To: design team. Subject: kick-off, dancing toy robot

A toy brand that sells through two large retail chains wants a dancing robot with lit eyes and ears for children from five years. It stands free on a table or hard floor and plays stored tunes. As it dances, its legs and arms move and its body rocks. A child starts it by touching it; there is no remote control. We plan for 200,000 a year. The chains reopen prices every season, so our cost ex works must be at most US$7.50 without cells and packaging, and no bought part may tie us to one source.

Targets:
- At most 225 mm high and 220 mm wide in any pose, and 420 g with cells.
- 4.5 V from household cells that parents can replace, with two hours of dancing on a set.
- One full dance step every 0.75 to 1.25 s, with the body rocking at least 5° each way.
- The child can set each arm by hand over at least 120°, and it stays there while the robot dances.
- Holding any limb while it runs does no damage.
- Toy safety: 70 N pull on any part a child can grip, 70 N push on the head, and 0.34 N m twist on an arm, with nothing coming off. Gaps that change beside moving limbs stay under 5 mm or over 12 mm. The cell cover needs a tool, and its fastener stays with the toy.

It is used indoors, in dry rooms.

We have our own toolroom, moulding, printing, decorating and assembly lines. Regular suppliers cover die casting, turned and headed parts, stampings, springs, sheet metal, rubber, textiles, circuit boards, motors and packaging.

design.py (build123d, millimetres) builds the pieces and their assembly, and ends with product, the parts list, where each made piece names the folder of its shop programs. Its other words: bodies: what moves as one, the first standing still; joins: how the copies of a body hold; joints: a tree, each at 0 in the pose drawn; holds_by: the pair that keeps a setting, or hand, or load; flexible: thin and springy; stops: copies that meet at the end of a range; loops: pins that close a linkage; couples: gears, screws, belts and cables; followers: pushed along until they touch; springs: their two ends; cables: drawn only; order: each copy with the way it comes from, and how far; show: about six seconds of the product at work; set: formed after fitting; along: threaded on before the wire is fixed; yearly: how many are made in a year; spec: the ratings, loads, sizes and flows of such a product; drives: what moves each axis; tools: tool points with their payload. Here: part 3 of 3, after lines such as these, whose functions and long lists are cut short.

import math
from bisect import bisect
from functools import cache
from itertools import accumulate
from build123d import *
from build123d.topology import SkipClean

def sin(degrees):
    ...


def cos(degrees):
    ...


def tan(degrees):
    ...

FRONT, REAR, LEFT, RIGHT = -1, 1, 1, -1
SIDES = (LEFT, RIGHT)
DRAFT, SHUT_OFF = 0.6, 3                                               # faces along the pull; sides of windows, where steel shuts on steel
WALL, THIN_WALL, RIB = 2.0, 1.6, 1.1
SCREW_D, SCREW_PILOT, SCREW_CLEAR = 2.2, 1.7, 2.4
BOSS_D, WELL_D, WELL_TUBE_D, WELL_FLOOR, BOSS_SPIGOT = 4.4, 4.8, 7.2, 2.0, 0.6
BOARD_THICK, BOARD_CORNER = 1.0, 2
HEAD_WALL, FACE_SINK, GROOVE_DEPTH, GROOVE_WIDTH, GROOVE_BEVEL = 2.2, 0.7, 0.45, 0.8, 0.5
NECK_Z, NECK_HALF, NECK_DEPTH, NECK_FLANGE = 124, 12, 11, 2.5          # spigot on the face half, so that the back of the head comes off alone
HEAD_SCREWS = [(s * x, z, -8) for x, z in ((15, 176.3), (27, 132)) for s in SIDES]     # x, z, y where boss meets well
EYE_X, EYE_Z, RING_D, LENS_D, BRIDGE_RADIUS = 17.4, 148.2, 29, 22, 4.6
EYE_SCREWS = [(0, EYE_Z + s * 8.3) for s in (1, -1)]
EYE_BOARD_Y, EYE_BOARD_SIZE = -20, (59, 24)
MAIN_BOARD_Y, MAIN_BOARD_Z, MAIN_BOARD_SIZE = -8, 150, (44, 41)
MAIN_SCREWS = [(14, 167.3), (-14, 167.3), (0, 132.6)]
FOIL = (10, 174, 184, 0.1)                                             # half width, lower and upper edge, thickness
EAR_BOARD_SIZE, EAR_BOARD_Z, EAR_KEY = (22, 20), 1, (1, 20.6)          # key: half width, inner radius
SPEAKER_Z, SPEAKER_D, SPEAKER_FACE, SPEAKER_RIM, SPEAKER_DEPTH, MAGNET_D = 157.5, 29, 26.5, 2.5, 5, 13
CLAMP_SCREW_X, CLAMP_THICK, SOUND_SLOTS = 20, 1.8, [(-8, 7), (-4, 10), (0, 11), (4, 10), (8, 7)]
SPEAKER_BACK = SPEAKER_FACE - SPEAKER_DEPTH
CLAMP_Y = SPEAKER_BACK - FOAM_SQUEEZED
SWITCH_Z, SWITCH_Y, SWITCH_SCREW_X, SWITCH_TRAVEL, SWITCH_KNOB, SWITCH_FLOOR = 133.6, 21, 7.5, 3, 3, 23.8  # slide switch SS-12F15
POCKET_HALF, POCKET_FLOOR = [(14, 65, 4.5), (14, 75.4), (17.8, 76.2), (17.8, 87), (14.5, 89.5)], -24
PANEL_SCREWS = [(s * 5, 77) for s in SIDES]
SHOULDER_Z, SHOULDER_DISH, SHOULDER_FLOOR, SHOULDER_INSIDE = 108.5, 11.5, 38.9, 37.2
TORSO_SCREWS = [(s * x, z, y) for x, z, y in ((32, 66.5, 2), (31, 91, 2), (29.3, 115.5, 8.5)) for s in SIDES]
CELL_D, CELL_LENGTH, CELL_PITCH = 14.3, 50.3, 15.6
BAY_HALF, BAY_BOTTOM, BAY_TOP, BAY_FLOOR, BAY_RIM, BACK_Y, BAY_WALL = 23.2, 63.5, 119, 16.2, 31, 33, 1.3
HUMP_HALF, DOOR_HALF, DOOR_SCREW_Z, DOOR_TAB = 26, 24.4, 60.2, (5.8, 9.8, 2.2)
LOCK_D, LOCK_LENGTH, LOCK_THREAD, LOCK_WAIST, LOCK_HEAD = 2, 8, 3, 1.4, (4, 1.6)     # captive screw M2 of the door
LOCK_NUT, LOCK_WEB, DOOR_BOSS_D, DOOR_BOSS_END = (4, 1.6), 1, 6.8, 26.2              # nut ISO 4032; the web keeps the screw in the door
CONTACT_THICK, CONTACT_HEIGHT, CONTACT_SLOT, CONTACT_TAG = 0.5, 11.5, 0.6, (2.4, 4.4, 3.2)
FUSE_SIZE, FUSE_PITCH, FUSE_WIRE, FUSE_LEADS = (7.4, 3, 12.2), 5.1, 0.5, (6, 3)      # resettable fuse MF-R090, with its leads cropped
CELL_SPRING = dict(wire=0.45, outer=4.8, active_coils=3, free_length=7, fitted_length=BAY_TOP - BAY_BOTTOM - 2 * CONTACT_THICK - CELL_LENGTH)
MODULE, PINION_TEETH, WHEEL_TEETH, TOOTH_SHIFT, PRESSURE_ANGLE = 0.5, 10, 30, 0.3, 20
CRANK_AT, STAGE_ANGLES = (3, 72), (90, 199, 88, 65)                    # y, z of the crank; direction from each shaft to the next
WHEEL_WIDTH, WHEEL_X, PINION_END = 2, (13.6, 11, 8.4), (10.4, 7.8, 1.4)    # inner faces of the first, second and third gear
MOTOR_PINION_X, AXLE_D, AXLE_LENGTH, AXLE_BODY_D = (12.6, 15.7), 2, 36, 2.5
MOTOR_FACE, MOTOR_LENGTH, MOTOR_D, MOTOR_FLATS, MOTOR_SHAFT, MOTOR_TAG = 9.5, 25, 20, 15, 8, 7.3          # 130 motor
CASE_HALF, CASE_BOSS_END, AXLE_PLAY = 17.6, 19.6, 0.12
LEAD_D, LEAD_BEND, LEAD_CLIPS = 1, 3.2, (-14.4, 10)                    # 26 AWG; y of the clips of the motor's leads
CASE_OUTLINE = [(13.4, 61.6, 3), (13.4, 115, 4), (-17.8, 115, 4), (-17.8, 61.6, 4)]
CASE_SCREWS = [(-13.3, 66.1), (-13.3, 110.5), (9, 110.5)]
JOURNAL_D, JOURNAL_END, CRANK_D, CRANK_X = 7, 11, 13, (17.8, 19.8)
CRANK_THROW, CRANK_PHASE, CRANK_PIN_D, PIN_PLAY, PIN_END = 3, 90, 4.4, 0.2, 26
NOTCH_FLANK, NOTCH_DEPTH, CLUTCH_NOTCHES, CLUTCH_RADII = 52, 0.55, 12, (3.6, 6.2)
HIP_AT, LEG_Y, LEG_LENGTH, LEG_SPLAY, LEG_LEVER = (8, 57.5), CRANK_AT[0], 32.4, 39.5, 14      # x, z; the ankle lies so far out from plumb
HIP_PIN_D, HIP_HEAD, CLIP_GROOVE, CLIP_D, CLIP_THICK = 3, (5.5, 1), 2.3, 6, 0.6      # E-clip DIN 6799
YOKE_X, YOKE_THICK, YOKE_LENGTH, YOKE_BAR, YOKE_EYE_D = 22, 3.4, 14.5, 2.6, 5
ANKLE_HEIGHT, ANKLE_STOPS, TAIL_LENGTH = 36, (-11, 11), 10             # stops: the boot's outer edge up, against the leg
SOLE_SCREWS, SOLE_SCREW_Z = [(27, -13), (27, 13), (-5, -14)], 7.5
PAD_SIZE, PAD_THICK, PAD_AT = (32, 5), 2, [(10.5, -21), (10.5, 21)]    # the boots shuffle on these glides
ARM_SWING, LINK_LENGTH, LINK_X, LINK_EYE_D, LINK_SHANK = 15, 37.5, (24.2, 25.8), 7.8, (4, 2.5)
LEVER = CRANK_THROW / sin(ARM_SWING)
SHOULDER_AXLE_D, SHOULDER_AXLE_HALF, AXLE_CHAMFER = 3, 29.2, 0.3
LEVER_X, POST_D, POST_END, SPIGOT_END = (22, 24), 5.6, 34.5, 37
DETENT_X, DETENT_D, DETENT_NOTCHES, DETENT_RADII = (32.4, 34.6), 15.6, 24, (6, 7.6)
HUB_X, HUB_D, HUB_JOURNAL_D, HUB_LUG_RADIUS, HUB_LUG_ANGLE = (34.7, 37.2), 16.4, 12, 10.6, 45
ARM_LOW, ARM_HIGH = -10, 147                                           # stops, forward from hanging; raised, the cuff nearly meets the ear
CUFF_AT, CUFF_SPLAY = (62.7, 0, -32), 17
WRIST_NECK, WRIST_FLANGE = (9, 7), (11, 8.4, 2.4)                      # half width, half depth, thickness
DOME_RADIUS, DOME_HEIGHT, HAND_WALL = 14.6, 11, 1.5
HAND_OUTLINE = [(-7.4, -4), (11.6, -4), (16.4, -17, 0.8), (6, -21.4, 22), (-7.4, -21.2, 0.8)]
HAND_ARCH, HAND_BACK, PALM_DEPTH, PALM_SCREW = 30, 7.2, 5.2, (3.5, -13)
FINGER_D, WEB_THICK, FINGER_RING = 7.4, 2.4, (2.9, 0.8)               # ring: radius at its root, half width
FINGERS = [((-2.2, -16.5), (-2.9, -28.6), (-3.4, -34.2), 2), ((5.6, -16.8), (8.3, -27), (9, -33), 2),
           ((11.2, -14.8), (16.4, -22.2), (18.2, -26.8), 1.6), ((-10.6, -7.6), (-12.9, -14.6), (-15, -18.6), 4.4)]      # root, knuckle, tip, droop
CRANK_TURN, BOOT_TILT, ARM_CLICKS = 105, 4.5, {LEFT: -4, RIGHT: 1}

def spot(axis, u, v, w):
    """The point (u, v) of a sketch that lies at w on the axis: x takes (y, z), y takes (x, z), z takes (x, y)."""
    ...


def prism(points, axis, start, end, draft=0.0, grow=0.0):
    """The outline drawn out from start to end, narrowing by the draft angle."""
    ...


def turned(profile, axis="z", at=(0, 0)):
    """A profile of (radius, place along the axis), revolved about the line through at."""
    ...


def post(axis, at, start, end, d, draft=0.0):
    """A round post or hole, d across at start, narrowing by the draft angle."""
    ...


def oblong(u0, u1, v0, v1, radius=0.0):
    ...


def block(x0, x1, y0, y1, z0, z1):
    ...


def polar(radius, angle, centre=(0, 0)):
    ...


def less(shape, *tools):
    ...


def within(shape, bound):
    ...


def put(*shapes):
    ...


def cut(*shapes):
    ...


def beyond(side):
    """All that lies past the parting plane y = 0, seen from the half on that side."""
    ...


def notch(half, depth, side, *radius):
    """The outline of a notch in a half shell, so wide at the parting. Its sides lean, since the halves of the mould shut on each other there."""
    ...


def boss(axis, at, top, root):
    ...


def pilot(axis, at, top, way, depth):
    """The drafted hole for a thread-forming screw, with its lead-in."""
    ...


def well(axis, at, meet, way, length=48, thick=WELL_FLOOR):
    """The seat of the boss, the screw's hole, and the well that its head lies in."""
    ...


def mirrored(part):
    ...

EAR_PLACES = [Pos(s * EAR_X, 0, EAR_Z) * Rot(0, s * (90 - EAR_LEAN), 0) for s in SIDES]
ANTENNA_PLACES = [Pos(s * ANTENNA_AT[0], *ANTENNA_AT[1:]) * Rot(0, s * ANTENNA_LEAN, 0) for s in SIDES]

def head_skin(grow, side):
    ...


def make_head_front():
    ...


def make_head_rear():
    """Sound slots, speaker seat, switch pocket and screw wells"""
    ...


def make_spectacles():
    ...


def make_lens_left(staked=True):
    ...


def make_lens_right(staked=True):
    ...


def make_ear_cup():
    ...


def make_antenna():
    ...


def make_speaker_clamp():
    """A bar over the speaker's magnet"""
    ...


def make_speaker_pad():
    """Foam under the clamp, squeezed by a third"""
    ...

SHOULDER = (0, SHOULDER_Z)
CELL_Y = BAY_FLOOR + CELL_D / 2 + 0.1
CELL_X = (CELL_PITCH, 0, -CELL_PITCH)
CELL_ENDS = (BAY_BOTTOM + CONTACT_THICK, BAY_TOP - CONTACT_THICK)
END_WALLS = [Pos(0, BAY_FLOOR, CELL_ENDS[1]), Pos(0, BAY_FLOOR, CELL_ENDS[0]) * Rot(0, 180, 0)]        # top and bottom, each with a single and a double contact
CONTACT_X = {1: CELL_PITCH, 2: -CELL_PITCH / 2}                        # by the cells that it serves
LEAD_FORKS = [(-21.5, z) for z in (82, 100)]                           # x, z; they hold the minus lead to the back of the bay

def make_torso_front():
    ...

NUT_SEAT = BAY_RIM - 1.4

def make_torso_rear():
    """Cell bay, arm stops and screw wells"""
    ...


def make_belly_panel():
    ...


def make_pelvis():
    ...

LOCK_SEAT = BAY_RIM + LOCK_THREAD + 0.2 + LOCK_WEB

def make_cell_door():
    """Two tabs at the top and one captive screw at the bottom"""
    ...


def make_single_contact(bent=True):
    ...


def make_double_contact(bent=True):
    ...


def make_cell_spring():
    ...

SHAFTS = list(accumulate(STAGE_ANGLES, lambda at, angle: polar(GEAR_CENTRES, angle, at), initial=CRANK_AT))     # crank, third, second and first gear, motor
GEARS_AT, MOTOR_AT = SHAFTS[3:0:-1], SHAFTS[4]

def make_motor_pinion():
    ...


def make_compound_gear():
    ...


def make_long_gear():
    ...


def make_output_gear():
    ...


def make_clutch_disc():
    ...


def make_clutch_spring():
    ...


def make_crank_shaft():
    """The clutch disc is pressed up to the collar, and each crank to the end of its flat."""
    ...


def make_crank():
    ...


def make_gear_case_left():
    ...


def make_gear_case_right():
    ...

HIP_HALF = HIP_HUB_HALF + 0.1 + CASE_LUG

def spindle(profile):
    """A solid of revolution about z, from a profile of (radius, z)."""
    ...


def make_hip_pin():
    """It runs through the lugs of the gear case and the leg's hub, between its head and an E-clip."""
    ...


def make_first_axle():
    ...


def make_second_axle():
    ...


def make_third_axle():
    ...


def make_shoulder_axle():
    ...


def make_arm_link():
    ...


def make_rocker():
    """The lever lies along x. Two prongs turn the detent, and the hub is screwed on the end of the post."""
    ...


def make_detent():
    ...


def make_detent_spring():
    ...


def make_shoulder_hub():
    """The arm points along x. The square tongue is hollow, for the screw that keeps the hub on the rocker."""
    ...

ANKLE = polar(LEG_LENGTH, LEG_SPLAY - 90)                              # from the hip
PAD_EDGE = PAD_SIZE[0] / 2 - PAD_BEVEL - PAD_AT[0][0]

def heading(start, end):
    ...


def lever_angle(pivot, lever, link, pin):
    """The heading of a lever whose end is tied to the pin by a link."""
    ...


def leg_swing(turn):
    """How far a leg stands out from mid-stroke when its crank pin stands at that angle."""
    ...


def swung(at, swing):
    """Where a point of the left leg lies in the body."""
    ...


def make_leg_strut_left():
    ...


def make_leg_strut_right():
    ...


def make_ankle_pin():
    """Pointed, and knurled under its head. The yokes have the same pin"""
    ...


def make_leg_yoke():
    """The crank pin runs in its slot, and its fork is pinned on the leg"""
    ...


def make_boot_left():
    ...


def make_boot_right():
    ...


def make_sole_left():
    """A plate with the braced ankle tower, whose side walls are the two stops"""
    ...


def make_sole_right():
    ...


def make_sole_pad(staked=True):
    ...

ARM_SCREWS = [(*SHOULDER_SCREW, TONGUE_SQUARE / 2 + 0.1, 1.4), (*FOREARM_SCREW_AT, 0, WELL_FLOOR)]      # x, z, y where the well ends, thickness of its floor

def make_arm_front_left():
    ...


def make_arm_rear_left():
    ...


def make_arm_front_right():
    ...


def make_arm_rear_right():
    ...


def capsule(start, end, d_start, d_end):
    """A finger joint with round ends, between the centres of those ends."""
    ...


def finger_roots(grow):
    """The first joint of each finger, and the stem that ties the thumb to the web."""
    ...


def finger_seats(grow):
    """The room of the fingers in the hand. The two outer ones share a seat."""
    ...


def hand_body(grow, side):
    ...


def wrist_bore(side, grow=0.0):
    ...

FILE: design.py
@cache
def hand_half(side):
    """The left hand's back or palm, each with half of the wrist dome."""
    inside = THIN_WALL + 0.15
    with BuildPart() as hand:
        put(hand_body(0, side))
        cut(hand_body(-HAND_WALL, side))
        cut(beyond(side))
        # neck and flange in the cuff
        put(less(prism(notch(*WRIST_NECK, side), "z", -0.8, inside + 0.5), beyond(side)))
        put(prism(oblong(-WRIST_FLANGE[0], WRIST_FLANGE[0], inside, inside + WRIST_FLANGE[2]), "y", 0, side * WRIST_FLANGE[1], DRAFT))
        cut(wrist_bore(side))
        cut(*finger_seats(0.08))
        meet = WEB_THICK / 2
        if side == FRONT:
            put(boss("y", PALM_SCREW, meet, -HAND_BACK + 0.8))
            cut(pilot("y", PALM_SCREW, meet, -1, 6.4))
        else:
            put(post("y", PALM_SCREW, meet, PALM_DEPTH - 0.5, WELL_TUBE_D - 0.4, -DRAFT))
            cut(well("y", PALM_SCREW, meet, 1))
    return hand.part


def make_hand_back_left():
    return hand_half(FRONT)


def make_palm_left():
    return hand_half(REAR)


def make_hand_back_right():
    return mirrored(hand_half(FRONT))


def make_palm_right():
    return mirrored(hand_half(REAR))


@cache
def make_fingers_left():
    with BuildPart() as fingers:
        put(*finger_roots(0))
        put(*(capsule(spot("y", *knuckle, 0), spot("y", *tip, droop), FINGER_D - 0.5, FINGER_D - 0.2) for _, knuckle, tip, droop in FINGERS))
        # a ring round the joint of each finger, and a bead on each knuckle
        radius, half = FINGER_RING
        ring = turned([(radius, 0.15), (radius, -0.15), (FINGER_D / 2 + 0.6, -half), (FINGER_D / 2 + 0.6, half)])
        cut(*(Location(Plane(spot("y", *knuckle, 0), x_dir=(0, 1, 0), z_dir=spot("y", *knuckle, 0) - spot("y", *root, 0))) * ring for root, knuckle, *_ in FINGERS[:3]))
        with Locations(*(spot("y", *knuckle, -FINGER_D / 2 + 1.6) for _, knuckle, *_ in FINGERS)):
            Sphere(2.3)
        # the web lies in the hand, round its screw boss
        web = within(prism(HAND_OUTLINE, "y", -WEB_THICK / 2, WEB_THICK / 2, grow=-HAND_WALL - 0.3), block(-30, 30, -5, 5, -30, -8.5))
        put(web)
        cut(post("y", PALM_SCREW, -5, 5, BOSS_D + 0.3), post("y", PALM_SCREW, WEB_THICK / 2, 5, WELL_TUBE_D))
    return fingers.part


def make_fingers_right():
    return mirrored(make_fingers_left())


# ---------------------------------------------------------------- boards

# Sockets on the main board: place in its own x and y, and series. Each two-pole lead has a series of its own; the three light sockets are wired alike.
SOCKETS = dict(supply=((-15, -14.8), "XH"), switch=((7, -16.2), "EH"), motor=((-6.5, -11), "PH"), speaker=((14.5, -14), "ZH"), touch=((5, 16), "PicoBlade"),
               left_ear=((-15, 9), "PH"), right_ear=((15, 9), "PH"), eyes=((-4.5, 16), "PH"))
PLUG_PITCH = dict(XH=2.5, EH=2.5, PH=2, ZH=1.5, PicoBlade=1.25)      # JST and Molex; all take 26 AWG
EYE_SOCKET, EAR_SOCKET, PLUG_HEIGHT = (7, 0), (0, 6.6), 8          # JST PH, mated; the eye board's plug lies flat, its leads upward


def board(size, holes):
    with BuildPart() as bare:
        with BuildSketch():
            RectangleRounded(*size, BOARD_CORNER)
            for hole in holes:
                with Locations(hole):
                    Circle(SCREW_CLEAR / 2, mode=Mode.SUBTRACT)
        extrude(amount=BOARD_THICK)
    return bare.part


MAIN_HOLES = [(-x, z - MAIN_BOARD_Z) for x, z in MAIN_SCREWS]
EYE_HOLES = [(x, z - EYE_Z) for x, z in EYE_SCREWS]


def make_main_board():
    return board(MAIN_BOARD_SIZE, MAIN_HOLES)


def make_eye_board():
    return board(EYE_BOARD_SIZE, EYE_HOLES)


def make_ear_board():
    return board(EAR_BOARD_SIZE, [(0, 0)])


# ---------------------------------------------------------------- bought parts

SCREW_HEADS = dict(pan=[(SCREW_D / 2, 0), (2.1, 0), (2.1, 1.06), (1.4, 1.83), (0, 1.83)],
                   washer=[(SCREW_D / 2, 0), (3.2, 0), (3.2, 0.5), (2.1, 0.5), (2.1, 0.9), (1.4, 1.6), (0, 1.6)])


def screw(length, head="pan"):
    """A thread-forming screw with a cross recess."""
    with BuildPart() as piece:
        put(spindle([(0, -length), (0.2, -length), (SCREW_D / 2, 1.76 - length), *SCREW_HEADS[head]]))
        with Locations((0, 0, SCREW_HEADS[head][-1][1])):
            Box(2.2, 0.5, 1.8, mode=Mode.SUBTRACT)
            Box(0.5, 2.2, 1.8, mode=Mode.SUBTRACT)
    return piece.part


def make_door_screw():
    """Its shank is waisted between head and thread."""
    (head, high), neck = LOCK_HEAD, LOCK_THREAD - LOCK_LENGTH
    with BuildPart() as piece:
        put(spindle([(0, -LOCK_LENGTH), (LOCK_D / 2 - 0.25, -LOCK_LENGTH), (LOCK_D / 2, 0.25 - LOCK_LENGTH), (LOCK_D / 2, neck), (LOCK_WAIST / 2, neck), (LOCK_WAIST / 2, 0),
                     (head / 2, 0), (head / 2, high - 0.7), (head / 2 - 0.7, high), (0, high)]))
        with Locations((0, 0, high)):
            Box(2, 0.5, 1.8, mode=Mode.SUBTRACT)
            Box(0.5, 2, 1.8, mode=Mode.SUBTRACT)
    return piece.part


def make_door_nut():
    with BuildPart() as nut:
        with BuildSketch():
            RegularPolygon(LOCK_NUT[0] / 2, 6, major_radius=False)
            Circle(LOCK_D / 2, mode=Mode.SUBTRACT)
        extrude(amount=LOCK_NUT[1])
    return nut.part


def make_hip_clip():
    with BuildPart() as clip:
        with BuildSketch():
            Circle(CLIP_D / 2)
            Circle(CLIP_GROOVE / 2, mode=Mode.SUBTRACT)
            Rectangle(CLIP_D, 1.94, align=(Align.MIN, Align.CENTER), mode=Mode.SUBTRACT)
        extrude(amount=CLIP_THICK)
    return clip.part


def make_fuse():
    """It hangs under its leads. The longer one lies on the z axis, and is hooked over the tag of the plus contact."""
    width, thick, height = FUSE_SIZE
    top = -FUSE_LEADS[0]
    with BuildPart() as fuse:
        put(prism(oblong((FUSE_PITCH - width) / 2, (FUSE_PITCH + width) / 2, top - height, top, 0.8), "y", -thick / 2, thick / 2))
        put(post("z", (0, 0), top - 1, FUSE_WIRE + 0.1, FUSE_WIRE), post("z", (FUSE_PITCH, 0), top - 1, top + FUSE_LEADS[1], FUSE_WIRE))
        put(post("y", (0, FUSE_WIRE / 2), 0, 2, FUSE_WIRE - 0.02))
    return fuse.part


def make_cell():
    radius = CELL_D / 2
    return spindle([(0, 0), (radius - 0.4, 0), (radius, 0.5), (radius, 48.6), (radius - 0.4, 49.1), (2.55, 49.1), (2.55, CELL_LENGTH), (0, CELL_LENGTH)])


def make_motor():
    with BuildPart() as can:
        with BuildSketch():
            Circle(MOTOR_D / 2)
            Rectangle(MOTOR_D + 2, MOTOR_FLATS, mode=Mode.INTERSECT)
        extrude(amount=-MOTOR_LENGTH)
        put(post("z", (0, 0), 0, 1.6, 6), post("z", (0, 0), -MOTOR_LENGTH, -MOTOR_LENGTH - 2.5, 10))
        put(*(block(s * MOTOR_TAG - 0.2, s * MOTOR_TAG + 0.2, -0.8, 0.8, -MOTOR_LENGTH - 3, -MOTOR_LENGTH) for s in SIDES))
        cut(post("z", (0, 0), -MOTOR_LENGTH, 2, AXLE_D + 0.04))
    return can.part


def make_motor_shaft():
    return spindle([(0, -MOTOR_LENGTH), (AXLE_D / 2, -MOTOR_LENGTH), (AXLE_D / 2, MOTOR_SHAFT - 0.2), (AXLE_D / 2 - 0.2, MOTOR_SHAFT), (0, MOTOR_SHAFT)])


def make_speaker():
    radius = SPEAKER_D / 2
    return spindle([(0, 0), (MAGNET_D / 2, 0), (MAGNET_D / 2, SPEAKER_DEPTH - SPEAKER_RIM), (radius, SPEAKER_DEPTH - SPEAKER_RIM), (radius, SPEAKER_DEPTH),
                    (radius - 1.4, SPEAKER_DEPTH), (5, SPEAKER_DEPTH - 1.4), (0, SPEAKER_DEPTH - 0.8)])


SWITCH_SLIDER = 4.6


def make_switch():
    with BuildPart() as case:
        with BuildSketch():
            Rectangle(2 * SWITCH_SCREW_X + 4.5, 5.6)
            with Locations(*((s * SWITCH_SCREW_X, 0) for s in SIDES)):
                Circle(SCREW_CLEAR / 2, mode=Mode.SUBTRACT)
        extrude(amount=-0.5)
        put(block(-5.2, 5.2, -2.8, 2.8, -5.5, -0.5), *(block(x - 0.25, x + 0.25, -0.7, 0.7, -8.5, -5.5) for x in (-3, 0, 3)))
        room, window = (SWITCH_SLIDER + SWITCH_TRAVEL) / 2, (SWITCH_KNOB + SWITCH_TRAVEL) / 2 + 0.1
        cut(block(-room, room, -2.05, 2.05, -3.05, -0.45), block(-window, window, -1.55, 1.55, -1, 1))
    return case.part


def make_switch_knob():
    with BuildPart() as knob:
        put(block(-SWITCH_SLIDER / 2, SWITCH_SLIDER / 2, -2, 2, -3, -0.5), block(-SWITCH_KNOB / 2, SWITCH_KNOB / 2, -1.5, 1.5, -0.5, 7))
    return knob.part


def make_touch_foil():
    half, low, high, thickness = FOIL
    with BuildPart() as foil:
        put(within(head_skin(-HEAD_WALL - 0.02, FRONT), block(-half, half, -45, -5, low, high)))
        cut(head_skin(-HEAD_WALL - 0.02 - thickness, FRONT))
    return foil.part


# ---------------------------------------------------------------- places

PIN_TURNS = {LEFT: CRANK_TURN, RIGHT: CRANK_TURN + CRANK_PHASE}
PINS = {s: polar(CRANK_THROW, PIN_TURNS[s], CRANK_AT) for s in SIDES}


def stance(crank=0.0, tilt=0.0):
    """The swing of each leg and the lean of the body, with the crank turned on so far and both boots on the floor; the right one may tip on its inner edge."""
    swings = {s: leg_swing(PIN_TURNS[s] + crank) for s in SIDES}
    (left_x, left_z), (right_x, right_z) = (swung(ANKLE, swings[s]) for s in SIDES)
    rise, span = ANKLE_HEIGHT * (cos(tilt) - 1) + PAD_EDGE * sin(tilt), (left_x + right_x, left_z - right_z)
    return swings, heading((0, 0), span) + math.degrees(math.asin(rise / math.hypot(*span)))


def ankle_rolls(crank=0.0, tilt=0.0):
    """How far each boot's outer edge is up, against its leg."""
    swings, lean = stance(crank, tilt)
    return {LEFT: lean - swings[LEFT], RIGHT: tilt - lean - swings[RIGHT]}


SWINGS, LEAN = stance(tilt=BOOT_TILT)
ANKLE_ROLL = ankle_rolls(tilt=BOOT_TILT)
ANKLES = {s: swung(ANKLE, SWINGS[s]) for s in SIDES}
YOKE_PINS = {s: swung((LEG_LEVER, 0), SWINGS[s]) for s in SIDES}
BODY = Pos(0, 0, ANKLE_HEIGHT - ANKLES[LEFT][1] * cos(LEAN) + ANKLES[LEFT][0] * sin(LEAN)) * Rot(0, LEAN, 0)
LEVER_HEADING = {s: lever_angle(SHOULDER, LEVER, LINK_LENGTH, PINS[s]) for s in SIDES}
LEVER_PINS = {s: polar(LEVER, LEVER_HEADING[s], SHOULDER) for s in SIDES}
ARM_ANGLE = {s: -90 - LEVER_HEADING[s] + ARM_CLICKS[s] * 360 / DETENT_NOTCHES for s in SIDES}
GEAR_PHASES = list(accumulate(STAGE_ANGLES, lambda wheel, line: line + 180 - (180 - (line - wheel) * WHEEL_TEETH) / PINION_TEETH, initial=0))
ARMS = {s: BODY * Pos(0, 0, SHOULDER_Z) * Rot(-ARM_ANGLE[s], 0, 0) for s in SIDES}
HANDS = {s: ARMS[s] * Pos(s * CUFF_AT[0], *CUFF_AT[1:]) * Rot(0, -s * CUFF_SPLAY, 0) for s in SIDES}
LEGS = {s: BODY * Pos(s * HIP_AT[0], LEG_Y, HIP_AT[1]) * Rot(0, -s * SWINGS[s], 0) for s in SIDES}
YOKES = {s: BODY * Pos(s * x, LEG_Y, z) * Rot(0, s * (90 - heading((x, z), (YOKE_X, PINS[s][1]))), 0) for s, (x, z) in YOKE_PINS.items()}
BOOTS = {s: LEGS[s] * Pos(s * ANKLE[0], 0, ANKLE[1]) * Rot(0, -s * ANKLE_ROLL[s], 0) * Pos(0, 0, -ANKLE_HEIGHT) for s in SIDES}
HIP_PINS = {s: BODY * Pos(s * HIP_AT[0], LEG_Y, HIP_AT[1]) * Rot(-90, 0, 0) for s in SIDES}
TO_BACK, TO_FRONT, OVER = Rot(-90, 0, 0), Rot(90, 0, 0), Rot(0, 180, 0)
MAIN_BOARD = BODY * Location(Plane((0, MAIN_BOARD_Y, MAIN_BOARD_Z), x_dir=(-1, 0, 0), z_dir=(0, 1, 0)))
EYE_BOARD = BODY * Pos(0, EYE_BOARD_Y + BOARD_THICK, EYE_Z) * TO_FRONT
EAR_BOARDS = [BODY * place * Pos(0, 0, EAR_BOARD_Z - BOARD_THICK) for place in EAR_PLACES]
SWITCH = BODY * Pos(0, SWITCH_Y, SWITCH_Z) * TO_BACK
TAG_X, TAG_Y = CELL_PITCH + sum(CONTACT_TAG[:2]) / 2, BAY_FLOOR - CONTACT_TAG[2]
FUSE_AT = (TAG_X, TAG_Y - FUSE_WIRE / 2, BAY_TOP)


def across(at, x=0.0, side=LEFT, turn=0.0):
    """The place of a piece whose z runs across the body toward that side, through (y, z)."""
    return BODY * Location(Plane((side * x, *at), x_dir=(0, cos(turn), sin(turn)), z_dir=(side, 0, 0)))


def point(x, y, z, frame=BODY):
    return list((frame * Pos(x, y, z)).position)


def way(x, y, z, frame=BODY):
    return [a - b for a, b in zip(point(x, y, z, frame), point(0, 0, 0, frame))]


if __name__ == "__main__":
    long_screw, short_screw, pin_screw = screw(9.5), screw(6.5), screw(5, "washer")
    ear_cup, antenna, ear_board, cell, cell_spring = make_ear_cup(), make_antenna(), make_ear_board(), make_cell(), make_cell_spring()
    single_contact, double_contact, compound, crank = make_single_contact(), make_double_contact(), make_compound_gear(), make_crank()
    hip_pin, hip_clip, yoke, ankle_pin, pad = make_hip_pin(), make_hip_clip(), make_leg_yoke(), make_ankle_pin(), make_sole_pad()
    link, rocker, detent, detent_spring, hub = make_arm_link(), make_rocker(), make_detent(), make_detent_spring(), make_shoulder_hub()
    assembly = Compound(children=[
        BODY * make_torso_front(),  # Torso front-1
        BODY * make_torso_rear(),  # Torso rear-1
        BODY * make_belly_panel(),  # Belly panel-1
        *[BODY * Pos(x, POCKET_FLOOR + WALL, z) * TO_BACK * short_screw for x, z in PANEL_SCREWS],  # Panel screw
        BODY * make_pelvis(),  # Pelvis-1
        *[BODY * Pos(x, y + WELL_FLOOR, z) * TO_BACK * long_screw for x, z, y in TORSO_SCREWS],  # Torso screw
        BODY * make_cell_door(),  # Cell door-1
        BODY * Pos(0, LOCK_SEAT, DOOR_SCREW_Z) * TO_BACK * make_door_screw(),  # Door screw-1
        BODY * Pos(0, NUT_SEAT, DOOR_SCREW_Z) * TO_FRONT * make_door_nut(),  # Door nut-1
        *[BODY * wall * Pos(CONTACT_X[1], 0, 0) * single_contact for wall in END_WALLS],  # Single contact
        *[BODY * wall * Pos(CONTACT_X[2], 0, 0) * double_contact for wall in reversed(END_WALLS)],  # Double contact
        *[BODY * Pos(x, CELL_Y, CELL_ENDS[k % 2]) * Rot(0, 180 * k, 0) * cell_spring for k, x in enumerate(CELL_X)],  # Cell spring
        *[BODY * Pos(x, CELL_Y, CELL_ENDS[k % 2]) * Rot(0, 180 * k, 0) * Pos(0, 0, CELL_SPRING["fitted_length"]) * cell for k, x in enumerate(CELL_X)],  # Cell
        BODY * Pos(FUSE_AT) * make_fuse(),  # Fuse-1
        BODY * make_head_front(),  # Head front-1
        BODY * make_head_rear(),  # Head rear-1
        *[BODY * Pos(x, y + WELL_FLOOR, z) * TO_BACK * long_screw for x, z, y in HEAD_SCREWS],  # Head screw
        BODY * make_spectacles(),  # Spectacles-1
        BODY * make_lens_left(),  # Lens left-1
        BODY * make_lens_right(),  # Lens right-1
        *[BODY * place * ear_cup for place in EAR_PLACES],  # Ear cup
        *[BODY * place * antenna for place in ANTENNA_PLACES],  # Antenna
        BODY * make_touch_foil(),  # Touch foil-1
        MAIN_BOARD * make_main_board(),  # Main board-1
        EYE_BOARD * make_eye_board(),  # Eye board-1
        *[place * ear_board for place in EAR_BOARDS],  # Ear board
        *[place * OVER * short_screw for place in EAR_BOARDS],  # Ear screw
        *[BODY * Pos(x, EYE_BOARD_Y + BOARD_THICK, z) * TO_BACK * short_screw for x, z in EYE_SCREWS],  # Board screw
        *[BODY * Pos(x, MAIN_BOARD_Y + BOARD_THICK, z) * TO_BACK * short_screw for x, z in MAIN_SCREWS],  # Board screw
        BODY * Pos(0, SPEAKER_BACK, SPEAKER_Z) * TO_BACK * make_speaker(),  # Speaker-1
        BODY * Pos(0, CLAMP_Y, SPEAKER_Z) * TO_BACK * make_speaker_clamp(),  # Speaker clamp-1
        BODY * Pos(0, CLAMP_Y, SPEAKER_Z) * TO_BACK * make_speaker_pad(),  # Speaker pad-1
        *[BODY * Pos(s * CLAMP_SCREW_X, CLAMP_Y - CLAMP_THICK, SPEAKER_Z) * TO_FRONT * short_screw for s in SIDES],  # Clamp screw
        SWITCH * make_switch(),  # Switch-1
        SWITCH * Pos(-SWITCH_TRAVEL / 2, 0, 0) * make_switch_knob(),  # Switch knob-1
        *[SWITCH * Pos(s * SWITCH_SCREW_X, 0, -0.5) * OVER * short_screw for s in SIDES],  # Switch screw
        BODY * make_gear_case_left(),  # Gear case left-1
        BODY * make_gear_case_right(),  # Gear case right-1
        *[across(at, BOSS_SPIGOT + WELL_FLOOR) * long_screw for at in CASE_SCREWS],  # Case screw
        across(MOTOR_AT, MOTOR_FACE) * make_motor(),  # Motor-1
        across(MOTOR_AT, MOTOR_FACE) * make_motor_shaft(),  # Motor shaft-1
        across(MOTOR_AT, turn=GEAR_PHASES[4]) * make_motor_pinion(),  # Motor pinion-1
        *[across(GEARS_AT[k], WHEEL_X[k], turn=GEAR_PHASES[3 - k]) * compound for k in (0, 1)],  # Compound gear
        across(GEARS_AT[2], WHEEL_X[2], turn=GEAR_PHASES[1]) * make_long_gear(),  # Long gear-1
        across(GEARS_AT[0]) * make_first_axle(),  # First axle-1
        across(GEARS_AT[1]) * make_second_axle(),  # Second axle-1
        across(GEARS_AT[2]) * make_third_axle(),  # Third axle-1
        across(CRANK_AT) * make_output_gear(),  # Output gear-1
        across(CRANK_AT) * make_clutch_disc(),  # Clutch disc-1
        across(CRANK_AT, -JOURNAL_END) * make_clutch_spring(),  # Clutch spring-1
        across(CRANK_AT, turn=CRANK_TURN) * make_crank_shaft(),  # Crank shaft-1
        *[across(CRANK_AT, 0, s, PIN_TURNS[s]) * crank for s in SIDES],  # Crank
        across(SHOULDER, -SHOULDER_AXLE_HALF) * make_shoulder_axle(),  # Shoulder axle-1
        *[across(PINS[s], LINK_X[0], s, heading(PINS[s], LEVER_PINS[s])) * link for s in SIDES],  # Arm link
        *[across(at[s], PIN_END, s) * pin_screw for at in (PINS, LEVER_PINS) for s in SIDES],  # Pin screw
        *[across(SHOULDER, SPIGOT_END, s) * pin_screw for s in SIDES],  # Pin screw
        *[across(SHOULDER, 0, s, LEVER_HEADING[s]) * rocker for s in SIDES],  # Rocker
        *[across(SHOULDER, LEVER_X[1], s) * detent_spring for s in SIDES],  # Detent spring
        *[across(SHOULDER, 0, s, LEVER_HEADING[s]) * detent for s in SIDES],  # Detent
        *[across(SHOULDER, 0, s, -90 - ARM_ANGLE[s]) * hub for s in SIDES],  # Shoulder hub
        ARMS[LEFT] * make_arm_front_left(),  # Arm front left-1
        ARMS[LEFT] * make_arm_rear_left(),  # Arm rear left-1
        ARMS[RIGHT] * make_arm_front_right(),  # Arm front right-1
        ARMS[RIGHT] * make_arm_rear_right(),  # Arm rear right-1
        *[ARMS[s] * Pos(s * x, y + floor, z) * TO_BACK * long_screw for s in SIDES for x, z, y, floor in ARM_SCREWS],  # Arm screw
        HANDS[LEFT] * make_hand_back_left(),  # Hand back left-1
        HANDS[LEFT] * make_palm_left(),  # Palm left-1
        HANDS[LEFT] * make_fingers_left(),  # Fingers left-1
        HANDS[RIGHT] * make_hand_back_right(),  # Hand back right-1
        HANDS[RIGHT] * make_palm_right(),  # Palm right-1
        HANDS[RIGHT] * make_fingers_right(),  # Fingers right-1
        *[HANDS[s] * Pos(s * PALM_SCREW[0], WEB_THICK / 2 + WELL_FLOOR, PALM_SCREW[1]) * TO_BACK * short_screw for s in SIDES],  # Palm screw
        LEGS[LEFT] * make_leg_strut_left(),  # Leg strut left-1
        LEGS[RIGHT] * make_leg_strut_right(),  # Leg strut right-1
        *[HIP_PINS[s] * hip_pin for s in SIDES],  # Hip pin
        *[HIP_PINS[s] * Pos(0, 0, -HIP_HALF - CLIP_THICK) * Rot(0, 0, -90) * hip_clip for s in SIDES],  # Hip clip
        *[YOKES[s] * yoke for s in SIDES],  # Leg yoke
        BOOTS[LEFT] * make_boot_left(),  # Boot left-1
        BOOTS[RIGHT] * make_boot_right(),  # Boot right-1
        BOOTS[LEFT] * make_sole_left(),  # Sole left-1
        BOOTS[RIGHT] * make_sole_right(),  # Sole right-1
        *[BOOTS[s] * Pos(0, 0, ANKLE_HEIGHT) * TO_BACK * ankle_pin for s in SIDES],  # Ankle pin
        *[YOKES[s] * TO_BACK * ankle_pin for s in SIDES],  # Ankle pin
        *[BOOTS[s] * Pos(s * x, y, SOLE_SCREW_Z - WELL_FLOOR) * OVER * long_screw for s in SIDES for x, y in SOLE_SCREWS],  # Sole screw
        *[BOOTS[s] * Pos(s * x, y, 0) * pad for s in SIDES for x, y in PAD_AT],  # Sole pad
    ])


# ---------------------------------------------------------------- product

BLUE, BLACK, WHITE, NATURAL = "#1673c4 plastic", "#0e0e10 plastic", "#f2f2f6 plastic", "#ebe6d6 plastic"
MADE = [
    ("ABS", BLUE, ["Torso front", "Torso rear", "Belly panel", "Cell door", "Head front", "Head rear", "Arm front left", "Arm rear left", "Arm front right", "Arm rear right"]),
    ("ABS", BLACK, ["Pelvis", "Lens left", "Lens right", "Hand back left", "Hand back right", "Palm left", "Palm right", "Boot left", "Boot right", "Sole left", "Sole right"]),
    ("ABS", WHITE, ["Spectacles", "Ear cup"]),
    ("ABS", NATURAL, ["Gear case left", "Gear case right", "Speaker clamp"]),
    ("TPE", BLACK, ["Fingers left", "Fingers right"]),
    ("TPE", "#232325 rubber", ["Antenna"]),
    ("foam", "black foam", ["Speaker pad"]),
    ("acetal (POM)", BLACK, ["Leg strut left", "Leg strut right", "Sole pad"]),
    ("acetal (POM)", WHITE, ["Motor pinion", "Compound gear", "Long gear", "Output gear", "Clutch disc", "Crank", "Leg yoke", "Arm link", "Rocker", "Detent", "Shoulder hub"]),
    ("steel DC01", "nickel steel", ["Single contact", "Double contact"]),
    ("spring steel", "nickel steel", ["Cell spring"]),
    ("stainless steel 304", "stainless steel", ["Clutch spring", "Detent spring", "Shoulder axle"]),
    ("cold-heading steel C10C", "nickel steel", ["Hip pin", "Ankle pin", "First axle", "Second axle", "Third axle", "Crank shaft"]),
    ("FR4", "green plastic", ["Main board", "Eye board", "Ear board"]),
]
ON_TORSO = {
    1: ["Torso front", "Torso rear", "Belly panel", "Pelvis", "Cell door", "Door screw", "Door nut", "Head front", "Head rear", "Spectacles", "Lens left", "Lens right", "Touch foil",
        "Main board", "Eye board", "Speaker", "Speaker clamp", "Speaker pad", "Switch", "Fuse", "Gear case left", "Gear case right", "Motor", "Shoulder axle"],
    2: ["Panel screw", "Single contact", "Double contact", "Ear cup", "Ear board", "Ear screw", "Antenna", "Clamp screw", "Switch screw", "Hip pin", "Hip clip"],
    3: ["Cell", "Cell spring", "Case screw"], 4: ["Head screw"], 5: ["Board screw"], 6: ["Torso screw"],
}
SET = ("Lens left", "Lens right", "Sole pad", "Single contact", "Double contact")
MOTOR_NAME = "DC motor 130, 4.5 V, 6800 rpm, 1.5 mN m and 0.4 A at stall, with knurled shaft and 100 nF suppressor"
SWITCH_NAME = "slide switch SS-12F15, 1 A"
GEAR_SETS = [("first gear", "Compound gear-1", "First axle-1"), ("second gear", "Compound gear-2", "Second axle-1"), ("third gear", "Long gear-1", "Third axle-1")]
HAND_NAMES = {LEFT: "left", RIGHT: "right"}
NUMBER = {LEFT: 1, RIGHT: 2}
ACROSS, BACK, UP = way(1, 0, 0), way(0, 1, 0), way(0, 0, 1)


def copies(name, *numbers):
    return [f"{name}-{k}" for k in numbers]


def step(names, direction, travel):
    return {"put": [names] if isinstance(names, str) else names, "from": direction, "travel": travel}


def limb_bodies(s):
    name, n = HAND_NAMES[s], NUMBER[s]
    arm = [f"{piece} {name}-1" for piece in ("Arm front", "Arm rear", "Hand back", "Palm", "Fingers")]
    return {
        f"{name} boot": [f"Boot {name}-1", f"Sole {name}-1", f"Ankle pin-{n}", *copies("Sole screw", 3 * n - 2, 3 * n - 1, 3 * n), *copies("Sole pad", 2 * n - 1, 2 * n)],
        f"{name} leg": [f"Leg strut {name}-1"],
        f"{name} yoke": [f"Leg yoke-{n}", f"Ankle pin-{n + 2}"],
        f"{name} link": [f"Arm link-{n}"],
        f"{name} rocker": [f"Rocker-{n}", *copies("Pin screw", n + 2, n + 4), f"Detent spring-{n}"],
        f"{name} detent": [f"Detent-{n}"],
        f"{name} arm": [*arm, f"Shoulder hub-{n}", f"Palm screw-{n}", *copies("Arm screw", 2 * n - 1, 2 * n)],
    }


def hinge(name, on, moves, at, axis=ACROSS, **more):
    return {"name": name, "type": "hinge", "on": on, "moves": moves, "at": at, "axis": axis, **more}

def leg_joints():
    """The crank swings the legs out in turn, through their yokes. The floor rolls each ankle between its stops."""
    # On the floor the two ankles roll together with the legs, so each runs through its range alone only when the toy is picked up.
    ankles = {s: dict(at=point(0, 0, ANKLE_HEIGHT, BOOTS[s]), axis=BACK, range=[stop - ANKLE_ROLL[s] for stop in ANKLE_STOPS], holds_by="load", lifted=True) for s in SIDES}
    return [
        hinge("left ankle", "left boot", "left leg", **ankles[LEFT]),
        hinge("left hip", "left leg", "torso", point(0, 0, 0, LEGS[LEFT]), BACK),
        hinge("crank", "torso", "crank", point(0, *CRANK_AT)),
        hinge("right hip", "torso", "right leg", point(0, 0, 0, LEGS[RIGHT]), BACK),
        hinge("right ankle", "right leg", "right boot", **ankles[RIGHT]),
        *(hinge(f"{name} yoke", f"{name} leg", f"{name} yoke", point(0, 0, 0, YOKES[s]), BACK) for s, name in HAND_NAMES.items()),
    ]


def arm_joints(s):
    """The rocker swings the arm through the detent, which a hand clicks to another pose."""
    # The shoulder's stops stand on the torso, so its range shifts as the rocker swings; this is the range at rest
    name, n, shoulder = HAND_NAMES[s], NUMBER[s], point(s * HUB_X[1], *SHOULDER)
    return [
        hinge(f"{name} link", "crank", f"{name} link", point(s * sum(LINK_X) / 2, *PINS[s])),
        hinge(f"{name} arm swing", "torso", f"{name} rocker", point(s * sum(LEVER_X) / 2, *SHOULDER), way(-1, 0, 0)),
        hinge(f"{name} shoulder", f"{name} rocker", f"{name} arm", shoulder, way(-1, 0, 0), range=[ARM_LOW - ARM_ANGLE[s], ARM_HIGH - ARM_ANGLE[s]], holds_by=[f"Detent-{n}", f"Shoulder hub-{n}"]),
        {"name": f"{name} detent", "type": "slide", "on": f"{name} rocker", "moves": f"{name} detent", "at": point(s * DETENT_X[0], *SHOULDER), "axis": way(s, 0, 0), "range": [-NOTCH_DEPTH, 0]},
    ]


BEATS, TURN_SECONDS = 18, 0.9


def flat_footed(crank):
    """The crank turned on so far, and the ankles as the floor then sets them."""
    return {"crank": crank, **{f"{HAND_NAMES[s]} ankle": roll - ANKLE_ROLL[s] for s, roll in ankle_rolls(crank).items()}}


def dance(turn):
    """One turn of the crank: the legs spread and close in turn, both soles slide flat on the floor, and the body leans toward the leg that is out."""
    return [{"move": flat_footed(360 * (turn + k / BEATS)), "seconds": TURN_SECONDS / BEATS, "steady": True} for k in range(1, BEATS + 1)]


def limb_stops(s):
    name, n = HAND_NAMES[s], NUMBER[s]
    return [*({"joint": f"{name} ankle", "at": stop - ANKLE_ROLL[s], "between": [f"Leg strut {name}-1", f"Sole {name}-1"]} for stop in ANKLE_STOPS),
            *({"joint": f"{name} shoulder", "at": stop - ARM_ANGLE[s], "between": [f"Shoulder hub-{n}", "Torso rear-1"]} for stop in (ARM_LOW, ARM_HIGH))]


def arm_group(s):
    """The arm's front half with its hand, and the leg with its yoke."""
    name, n, back = HAND_NAMES[s], NUMBER[s], way(0, 1, 0, ARMS[s])
    hand = [{"put": [f"Hand back {name}-1"]}, step(f"Fingers {name}-1", back, 20), step(f"Palm {name}-1", back, 25), step(f"Palm screw-{n}", back, 15)]
    leg = [{"put": [f"Leg strut {name}-1"]}, step(f"Leg yoke-{n}", UP, 15), step(f"Ankle pin-{n + 2}", BACK, 20)]
    return [{"group": f"{name} hand", "steps": hand}, {"group": f"{name} arm", "steps": [{"put": [f"Arm front {name}-1"]}, step([f"@{name} hand"], back, 35)]},
            {"group": f"{name} leg", "steps": leg}]


def side_steps(s):
    """Leg, linkage and shoulder of one side. The last screw shuts the detent's spring in, so that the works hold together."""
    name, n, out = HAND_NAMES[s], NUMBER[s], way(s, 0, 0)
    return [step(f"@{name} leg", out, 30), step(f"Hip pin-{n}", BACK, 30), step(f"Hip clip-{n}", way(0, 0, -1), 10),
            *(step(f"{piece}-{n}", out, 30) for piece in ("Rocker", "Arm link")), step(copies("Pin screw", n, n + 2), out, 15),
            *(step(f"{piece}-{n}", out, 25) for piece in ("Detent spring", "Detent", "Shoulder hub")), step(f"Pin screw-{n + 4}", out, 25)]


def arm_steps(s):
    """The two halves close round the hub's tongue."""
    name, n, back = HAND_NAMES[s], NUMBER[s], way(0, 1, 0, ARMS[s])
    return [step(f"@{name} arm", way(0, -1, 0, ARMS[s]), 30), step(f"Arm rear {name}-1", back, 30), step(copies("Arm screw", 2 * n - 1, 2 * n), back, 25)]


def boot_steps(s):
    name, n, down = HAND_NAMES[s], NUMBER[s], way(0, 0, -1, BOOTS[s])
    sole = [{"put": [f"Sole {name}-1"]}, step(copies("Sole pad", 2 * n - 1, 2 * n), down, 10)]
    boot = [{"put": [f"Boot {name}-1"]}, step(f"@{name} sole", down, 45), step(copies("Sole screw", 3 * n - 2, 3 * n - 1, 3 * n), down, 15)]
    return [{"group": f"{name} sole", "steps": sole}, {"group": f"{name} boot", "steps": boot}, step(f"@{name} boot", down, 35), step(f"Ankle pin-{n}", BACK, 40)]


def wire(colour, *corners):
    """A lead along corners in the upright body, each rounded to a radius of three diameters or more."""
    corners = [Vector(corner) for corner in corners]
    runs = [(b - a).normalized() for a, b in zip(corners, corners[1:])]
    through = [(corners[0], runs[0])]
    for corner, a, b in zip(corners[1:], runs, runs[1:]):
        leg = max(LEAD_BEND * tan(a.get_angle(b) / 2), LEAD_D)
        through += [(corner - a * leg, a), (corner + b * leg, b)]
    through.append((corners[-1], runs[-1]))
    return {"d": LEAD_D, "finish": f"{colour} plastic", "through": [["torso", point(*at), way(*to)] for at, to in through]}


def plug(name, pin, y):
    """The last corners of a lead that goes into a socket of the main board, from y behind it. The pin lies so many half pitches off the middle."""
    (along, up), series = SOCKETS[name]
    x, z = -along - pin * PLUG_PITCH[series] / 2, MAIN_BOARD_Z + up
    return [(x, y, z), (x, MAIN_BOARD_Y + BOARD_THICK, z)]


def slack(name, pin, x, y, top):
    """A loop that rises at x and comes down to its socket, so that the lead is plugged in with the shells apart."""
    last = plug(name, pin, y)
    return [(x, y, top), (last[0][0], y, top), *last]


def neck_lead(name, pin, x, y, loop_y, top):
    """From the top of the gear case up through the neck at (x, y)."""
    return [(x, y, CASE_OUTLINE[1][1] + 1.2), (x, y, NECK_Z + 4), (x, loop_y, NECK_Z + 4), *slack(name, pin, x, loop_y, top)]


LIGHT_CORES = (("white", -2), ("red", 0), ("blue", 2))                 # colour, and place in the plug
BEHIND_PLUGS = MAIN_BOARD_Y + BOARD_THICK + PLUG_HEIGHT + LEAD_BEND + 0.3
OVER_BOARD = MAIN_BOARD_Z + MAIN_BOARD_SIZE[1] / 2 + 3


def ear_lead(s, colour, pin):
    socket = EAR_PLACES[s == RIGHT] * Pos(EAR_SOCKET[0] - pin, EAR_SOCKET[1], EAR_BOARD_Z - BOARD_THICK)
    return wire(colour, socket.position, (socket * Pos(0, 0, -PLUG_HEIGHT - LEAD_BEND)).position, *plug(f"{HAND_NAMES[s]}_ear", pin, BEHIND_PLUGS + LEAD_D * (pin + 2)))


def eye_lead(colour, pin):
    """Up behind the eye board, and over the main board."""
    x, y, top, last = EYE_SOCKET[0] + pin, EYE_BOARD_Y + BOARD_THICK + 2.5, OVER_BOARD + 0.6 * (pin + 2), plug("eyes", pin, BEHIND_PLUGS)
    return wire(colour, (x, y, EYE_Z + EYE_SOCKET[1]), (x, y, top), (last[0][0], BEHIND_PLUGS, top), *last)


def motor_lead(colour, s):
    """From the motor's front or rear tag, through its fork and up the side of the gear case."""
    (y, z), x, top = MOTOR_AT, -CASE_HALF - 0.8, CASE_OUTLINE[1][1] + 1.4
    rise = LEAD_CLIPS[s == REAR] + s * (LEAD_BEND + 0.2)
    return wire(colour, (x, y + s * MOTOR_TAG, z), (x, rise, z), (x, rise, top), (x, s, top), *neck_lead("motor", s, s * 0.8 - 2, s - 3.8, BEHIND_PLUGS, 151 - s))


def speaker_lead(colour, pin):
    y, z, turn = 16 - pin * 0.7, SPEAKER_Z - 12 + pin * 0.6, -26 + pin * 0.7
    last = plug("speaker", pin, y - 7)
    return wire(colour, (pin * 2, SPEAKER_FACE - SPEAKER_RIM, z), (pin * 2, y, z), (turn, y, z), (turn, y - 7, z), (last[0][0], y - 7, z), *last)


SWITCH_PINS, FUSE_END = SWITCH_Y - 8, (FUSE_AT[0] + FUSE_PITCH, FUSE_AT[1], FUSE_AT[2] - FUSE_LEADS[0] + FUSE_LEADS[1])
FORK_X, FORK_Y = LEAD_FORKS[0][0], BAY_FLOOR - BAY_WALL - 0.7

product = {
    "name": "Dancing toy robot with lit eyes and ears",
    "yearly": 200000,
    "pieces": {
        **{name: {"folder": name.lower().replace(" ", "_"), "material": material, "finish": finish, **({"set": True} if name in SET else {})}
           for material, finish, names in MADE for name in names},
        **{name: {"bought": "TAPPING 2.2x9.5"} for name in ("Torso screw", "Head screw", "Case screw", "Arm screw", "Sole screw")},
        **{name: {"bought": "TAPPING 2.2x6.5"} for name in ("Panel screw", "Board screw", "Ear screw", "Clamp screw", "Palm screw", "Switch screw")},
        "Door screw": {"bought": f"captive pan-head screw M{LOCK_D} x {LOCK_LENGTH} with waisted shank and cross recess", "material": "steel", "finish": "zinc steel", "grams": 0.2,
                       "threads": [{"male": True, "d": LOCK_D, "pitch": 0.4, "from": [0, 0, LOCK_THREAD - LOCK_LENGTH], "to": [0, 0, -LOCK_LENGTH]}]},
        "Door nut": {"bought": f"ISO4032 M{LOCK_D}"},
        "Pin screw": {"bought": "washer-head thread-forming screw 2.2 x 5", "material": "steel", "finish": "zinc steel", "grams": 0.3,
                      "threads": [{"male": True, "d": SCREW_D, "pitch": -0.8, "from": [0, 0, 0], "to": [0, 0, -5]}]},
        "Hip clip": {"bought": f"DIN6799 {CLIP_GROOVE}"},
        "Cell": {"bought": "CELL AA"},
        "Fuse": {"bought": "resettable fuse MF-R090, holds 0.9 A, trips at 1.8 A", "material": "copper", "finish": "yellow plastic", "grams": 0.3},
        "Motor": {"bought": MOTOR_NAME, "material": "steel", "finish": "zinc steel", "grams": 16.7},
        "Motor shaft": {"bought": MOTOR_NAME, "material": "steel", "finish": "steel", "grams": 0.8},
        "Speaker": {"bought": "loudspeaker 29 mm, 8 ohm 0.5 W", "material": "steel", "finish": "dark grey plastic", "grams": 6},
        "Switch": {"bought": SWITCH_NAME, "material": "steel", "finish": "zinc steel", "grams": 0.8},
        "Switch knob": {"bought": SWITCH_NAME, "material": "acetal (POM)", "finish": BLACK, "grams": 0.2},
        "Touch foil": {"bought": "self-adhesive copper foil 20 x 15", "material": "copper", "finish": "copper", "grams": 0.2, "flexible": True},
    },
    "bodies": {
        **limb_bodies(LEFT),
        "torso": [copy for count, names in ON_TORSO.items() for name in names for copy in copies(name, *range(1, count + 1))],
        "crank": ["Crank shaft-1", "Crank-1", "Crank-2", "Clutch disc-1", "Output gear-1", "Clutch spring-1", "Pin screw-1", "Pin screw-2"],
        **{name: [gear, axle] for name, gear, axle in GEAR_SETS},
        "rotor": ["Motor shaft-1", "Motor pinion-1"],
        "switch knob": ["Switch knob-1"],
        **limb_bodies(RIGHT),
    },
    "joins": [
        ["Motor pinion-1", "Motor shaft-1", "press"], *([gear, axle, "press"] for _, gear, axle in GEAR_SETS), ["Door nut-1", "Torso rear-1", "press"],
        *([name, "Crank shaft-1", "press"] for name in ("Crank-1", "Crank-2", "Clutch disc-1")),
        ["Touch foil-1", "Head front-1", "glue"], ["Speaker pad-1", "Speaker clamp-1", "glue"], ["Fuse-1", "Single contact-1", "solder"],
        *(join for s, name in HAND_NAMES.items() for join in (
            [f"Lens {name}-1", "Spectacles-1", "stake"], [f"Ankle pin-{NUMBER[s]}", f"Sole {name}-1", "press"], [f"Ankle pin-{NUMBER[s] + 2}", f"Leg yoke-{NUMBER[s]}", "press"],
            [f"Sole pad-{2 * NUMBER[s] - 1}", f"Sole {name}-1", "stake"], [f"Sole pad-{2 * NUMBER[s]}", f"Sole {name}-1", "stake"])),
        *([plate, "Torso rear-1", "stake"] for name in ("Single contact", "Double contact") for plate in copies(name, 1, 2)),
        ["Cell spring-1", "Double contact-1", "solder"], ["Cell spring-2", "Double contact-2", "solder"], ["Cell spring-3", "Single contact-2", "solder"],
    ],
    "joints": [
        *leg_joints(),
        *(hinge(name, "torso", name, point(0, *at)) for name, at in zip(("third gear", "second gear", "first gear", "rotor"), SHAFTS[1:])),
        *arm_joints(LEFT), *arm_joints(RIGHT),
        {"name": "switch", "type": "slide", "on": "torso", "moves": "switch knob", "at": point(0, SWITCH_Y, SWITCH_Z), "axis": ACROSS, "range": [0, SWITCH_TRAVEL], "holds_by": ["Switch-1", "Switch knob-1"]},
    ],
    "stops": [*limb_stops(LEFT), *limb_stops(RIGHT), *({"joint": "switch", "at": at, "between": ["Switch knob-1", "Switch-1"]} for at in (0, SWITCH_TRAVEL))],
    "loops": [
        *({"between": [f"{name} yoke", "crank"], "type": "slot", "at": point(s * YOKE_X, *PINS[s]), "axis": ACROSS, "along": BACK} for s, name in HAND_NAMES.items()),
        *({"between": [f"{name} link", f"{name} rocker"], "at": point(s * sum(LINK_X) / 2, *LEVER_PINS[s]), "axis": ACROSS} for s, name in HAND_NAMES.items()),
    ],
    "couples": [{"follows": follows, "drive": drive, "ratio": -WHEEL_TEETH / PINION_TEETH, "between": between} for follows, drive, between in (
        ("third gear", "crank", ["Long gear-1", "Output gear-1"]), ("second gear", "third gear", ["Compound gear-2", "Long gear-1"]),
        ("first gear", "second gear", ["Compound gear-1", "Compound gear-2"]), ("rotor", "first gear", ["Motor pinion-1", "Compound gear-1"]))],
    "followers": [{"joint": f"{name} detent", "between": [f"Detent-{NUMBER[s]}", f"Shoulder hub-{NUMBER[s]}"], "toward": 1} for s, name in HAND_NAMES.items()],
    "springs": [{"copy": f"Detent spring-{NUMBER[s]}", "from": [f"{name} rocker", point(s * LEVER_X[1], *SHOULDER)], "to": [f"{name} detent", point(s * DETENT_X[0], *SHOULDER)]} for s, name in HAND_NAMES.items()],
    "drives": [{"joint": "crank", "by": ["Motor-1", "Motor shaft-1"], "rated": 0.024, "peak": 0.038, "speed": 400}],
    "tools": [{"on": f"Palm {name}-1", "at": point(s * PALM_SCREW[0], 0, PALM_SCREW[1], HANDS[s]), "payload_kg": 0} for s, name in HAND_NAMES.items()],
    # Rails: 4.5 V, 0.8 A at most from three AA cells, through the fuse on the plus contact, two leads through the neck (plus on pin 1 of the socket), a polarity guard
    # and the slide switch (the stop circuit, two leads); 3.3 V, 30 mA from the main board's regulator.
    # Motor (0.4 A at stall): a 4 A MOSFET with a freewheel diode, two leads through the neck. Speaker: PAM8302 amplifier, two leads. Touch foil: the controller's touch input, one lead.
    # Eye and ear lights: two transistors for red and blue, 0.1 A each, three leads to each board. There are no brakes, encoders or fans.
    "cables": [
        wire("red", FUSE_END, (*FUSE_END[:2], 119.5), (22, 1.5, 118.5), *neck_lead("supply", -1, 7, -3, 10.5, 165)),
        wire("black", (-TAG_X, FORK_Y - 0.6, CELL_ENDS[0]), (FORK_X, FORK_Y, 74), (FORK_X, FORK_Y, 118.5), (FORK_X, 4, 118.5), *neck_lead("supply", 1, 5, -1.5, 9, 163)),
        wire("orange", (0, SWITCH_PINS, SWITCH_Z), *slack("switch", 1, 0, SWITCH_PINS, 160)),
        wire("orange", (3, SWITCH_PINS, SWITCH_Z), *slack("switch", -1, 3, SWITCH_PINS - 1.2, 162)),
        motor_lead("yellow", FRONT), motor_lead("blue", REAR), speaker_lead("red", -1), speaker_lead("black", 1),
        *(ear_lead(s, *core) for s in SIDES for core in LIGHT_CORES), *(eye_lead(*core) for core in LIGHT_CORES),
        wire("green", (-4, -24.6, 179), (-4, BEHIND_PLUGS, OVER_BOARD), *plug("touch", -1, BEHIND_PLUGS)),
    ],
    # Each lead is soldered to its motor, contact, fuse, switch, speaker or foil within its group, and has a plug at the other end.
    "order": [
        # The pinion goes on with its gate mark toward the motor.
        {"group": "rotor", "steps": [{"put": ["Motor-1", "Motor shaft-1"]}, step("Motor pinion-1", ACROSS, 12)]},
        *({"group": name, "steps": [{"put": [axle]}, step(gear, ACROSS, 25)]} for name, gear, axle in GEAR_SETS),
        {"group": "clutch", "steps": [{"put": ["Crank shaft-1"]}, step("Clutch disc-1", way(-1, 0, 0), 30), step("Output gear-1", way(-1, 0, 0), 30),
                                      step("Clutch spring-1", way(-1, 0, 0), 30)]},
        *arm_group(LEFT), *arm_group(RIGHT),
        {"group": "works", "steps": [
            {"put": ["Gear case right-1"]}, step("Crank-2", way(-1, 0, 0), 15), step("@clutch", ACROSS, 40), step("@third gear", ACROSS, 45), step("@second gear", ACROSS, 45),
            step("@rotor", ACROSS, 40), step("@first gear", ACROSS, 45), step("Gear case left-1", ACROSS, 25), step(copies("Case screw", 1, 2, 3), ACROSS, 30), step("Crank-1", ACROSS, 15),
            step("Shoulder axle-1", ACROSS, 70), *side_steps(LEFT), *side_steps(RIGHT), *arm_steps(LEFT), *arm_steps(RIGHT), step("Pelvis-1", way(0, 0, -1), 50)]},
        {"group": "spectacles", "steps": [{"put": ["Spectacles-1"]}, step(["Lens left-1", "Lens right-1"], way(0, -1, 0), 15)]},
        *({"group": f"{name} ear", "steps": [{"put": [f"Ear cup-{NUMBER[s]}"]}, *(step(f"Ear {piece}-{NUMBER[s]}", way(0, 0, -1, EAR_BOARDS[s == RIGHT]), 15) for piece in ("board", "screw"))]}
          for s, name in HAND_NAMES.items()),
        {"group": "clamp", "steps": [{"put": ["Speaker clamp-1"]}, step("Speaker pad-1", BACK, 10)]},
        {"group": "back of head", "steps": [
            {"put": ["Head rear-1"]}, step("Speaker-1", way(0, -1, 0), 40), step("@clamp", way(0, -1, 0), 40), step(copies("Clamp screw", 1, 2), way(0, -1, 0), 40),
            step(["Switch-1", "Switch knob-1"], way(0, -1, 0), 40), step(copies("Switch screw", 1, 2), way(0, -1, 0), 35)]},
        {"group": "face", "steps": [
            {"put": ["Head front-1"]}, step("Touch foil-1", BACK, 35), step("@spectacles", BACK, 45), step("Eye board-1", BACK, 30), step(copies("Board screw", 1, 2), BACK, 35),
            step("Main board-1", BACK, 20), step(copies("Board screw", 3, 4, 5), BACK, 25), step("@left ear", BACK, 30), step("@right ear", BACK, 30), step(copies("Antenna", 1, 2), BACK, 15)]},
        *({"group": f"contact {k + 1}", "steps": [{"put": [plate]}, step(f"Cell spring-{k + 1}", way(0, 0, (-1) ** k), 10)]} for k, plate in enumerate(("Double contact-1", "Double contact-2", "Single contact-2"))),
        {"group": "back", "steps": [{"put": ["Torso rear-1"]}, step("Single contact-1", BACK, 25), *(step(f"@contact {k}", BACK, 25) for k in (1, 2, 3)),
                                    step("Fuse-1", way(0, -1, 0), 20), step("Door nut-1", way(0, -1, 0), 40)]},
        {"put": ["Torso front-1"]}, step("Belly panel-1", way(0, -1, 0), 15), step(copies("Panel screw", 1, 2), BACK, 40),
        # The head stays open until last: the leads of motor and cells are laid through the neck and plugged in from behind, then those of switch and speaker.
        step("@works", BACK, 100), step("@face", BACK, 50), step("@back", BACK, 45), step(copies("Torso screw", *range(1, 7)), BACK, 40),
        step("@back of head", BACK, 40), step(copies("Head screw", 1, 2, 3, 4), BACK, 45),
        *boot_steps(LEFT), *boot_steps(RIGHT), step(copies("Cell", 1, 2, 3), BACK, 25),
        {"put": ["Cell door-1"], "path": [way(0, 0, -DOOR_TAB[2] - 0.5), way(0, 15, 0)]}, step("Door screw-1", BACK, 15),
    ],
    "show": [
        {"move": {"switch": SWITCH_TRAVEL}, "seconds": 0.3}, {"light": True, "seconds": 0.2},
        {"move": flat_footed(0), "seconds": 0.2}, *dance(0), *dance(1),
        {"move": {"right shoulder": -75, "left shoulder": 90}, "seconds": 0.8}, *dance(2), *dance(3),
        {"move": {"right shoulder": 0, "left shoulder": 0}, "seconds": 0.8},
    ],
    # At the hip, half of the weight and the drag of a boot ask 60 N mm.
    "spec": {"grams": 365, "size": [182, None, 200], "volts": 4.5,
             "work": [{"drive": "crank", "by": "motor", "out": "left hip", "travel": leg_swing(90) - leg_swing(-90), "newtons": 60, "rated": 24}],
             "loads": [{"on": "Antenna-1", "newtons": 70, "way": way(0, 0, 1, BODY * ANTENNA_PLACES[0])}, {"on": "Hand back left-1", "newtons": 70, "way": way(0, 0, -1, HANDS[LEFT])},
                       {"on": "Head front-1", "newtons": 70, "way": way(0, 0, -1)}, {"joint": "left shoulder", "newton_metres": 0.34},
                       {"on": "Palm left-1", "newtons": 70, "way": ACROSS}, {"on": "Sole left-1", "newtons": 70, "way": ACROSS}]},
}
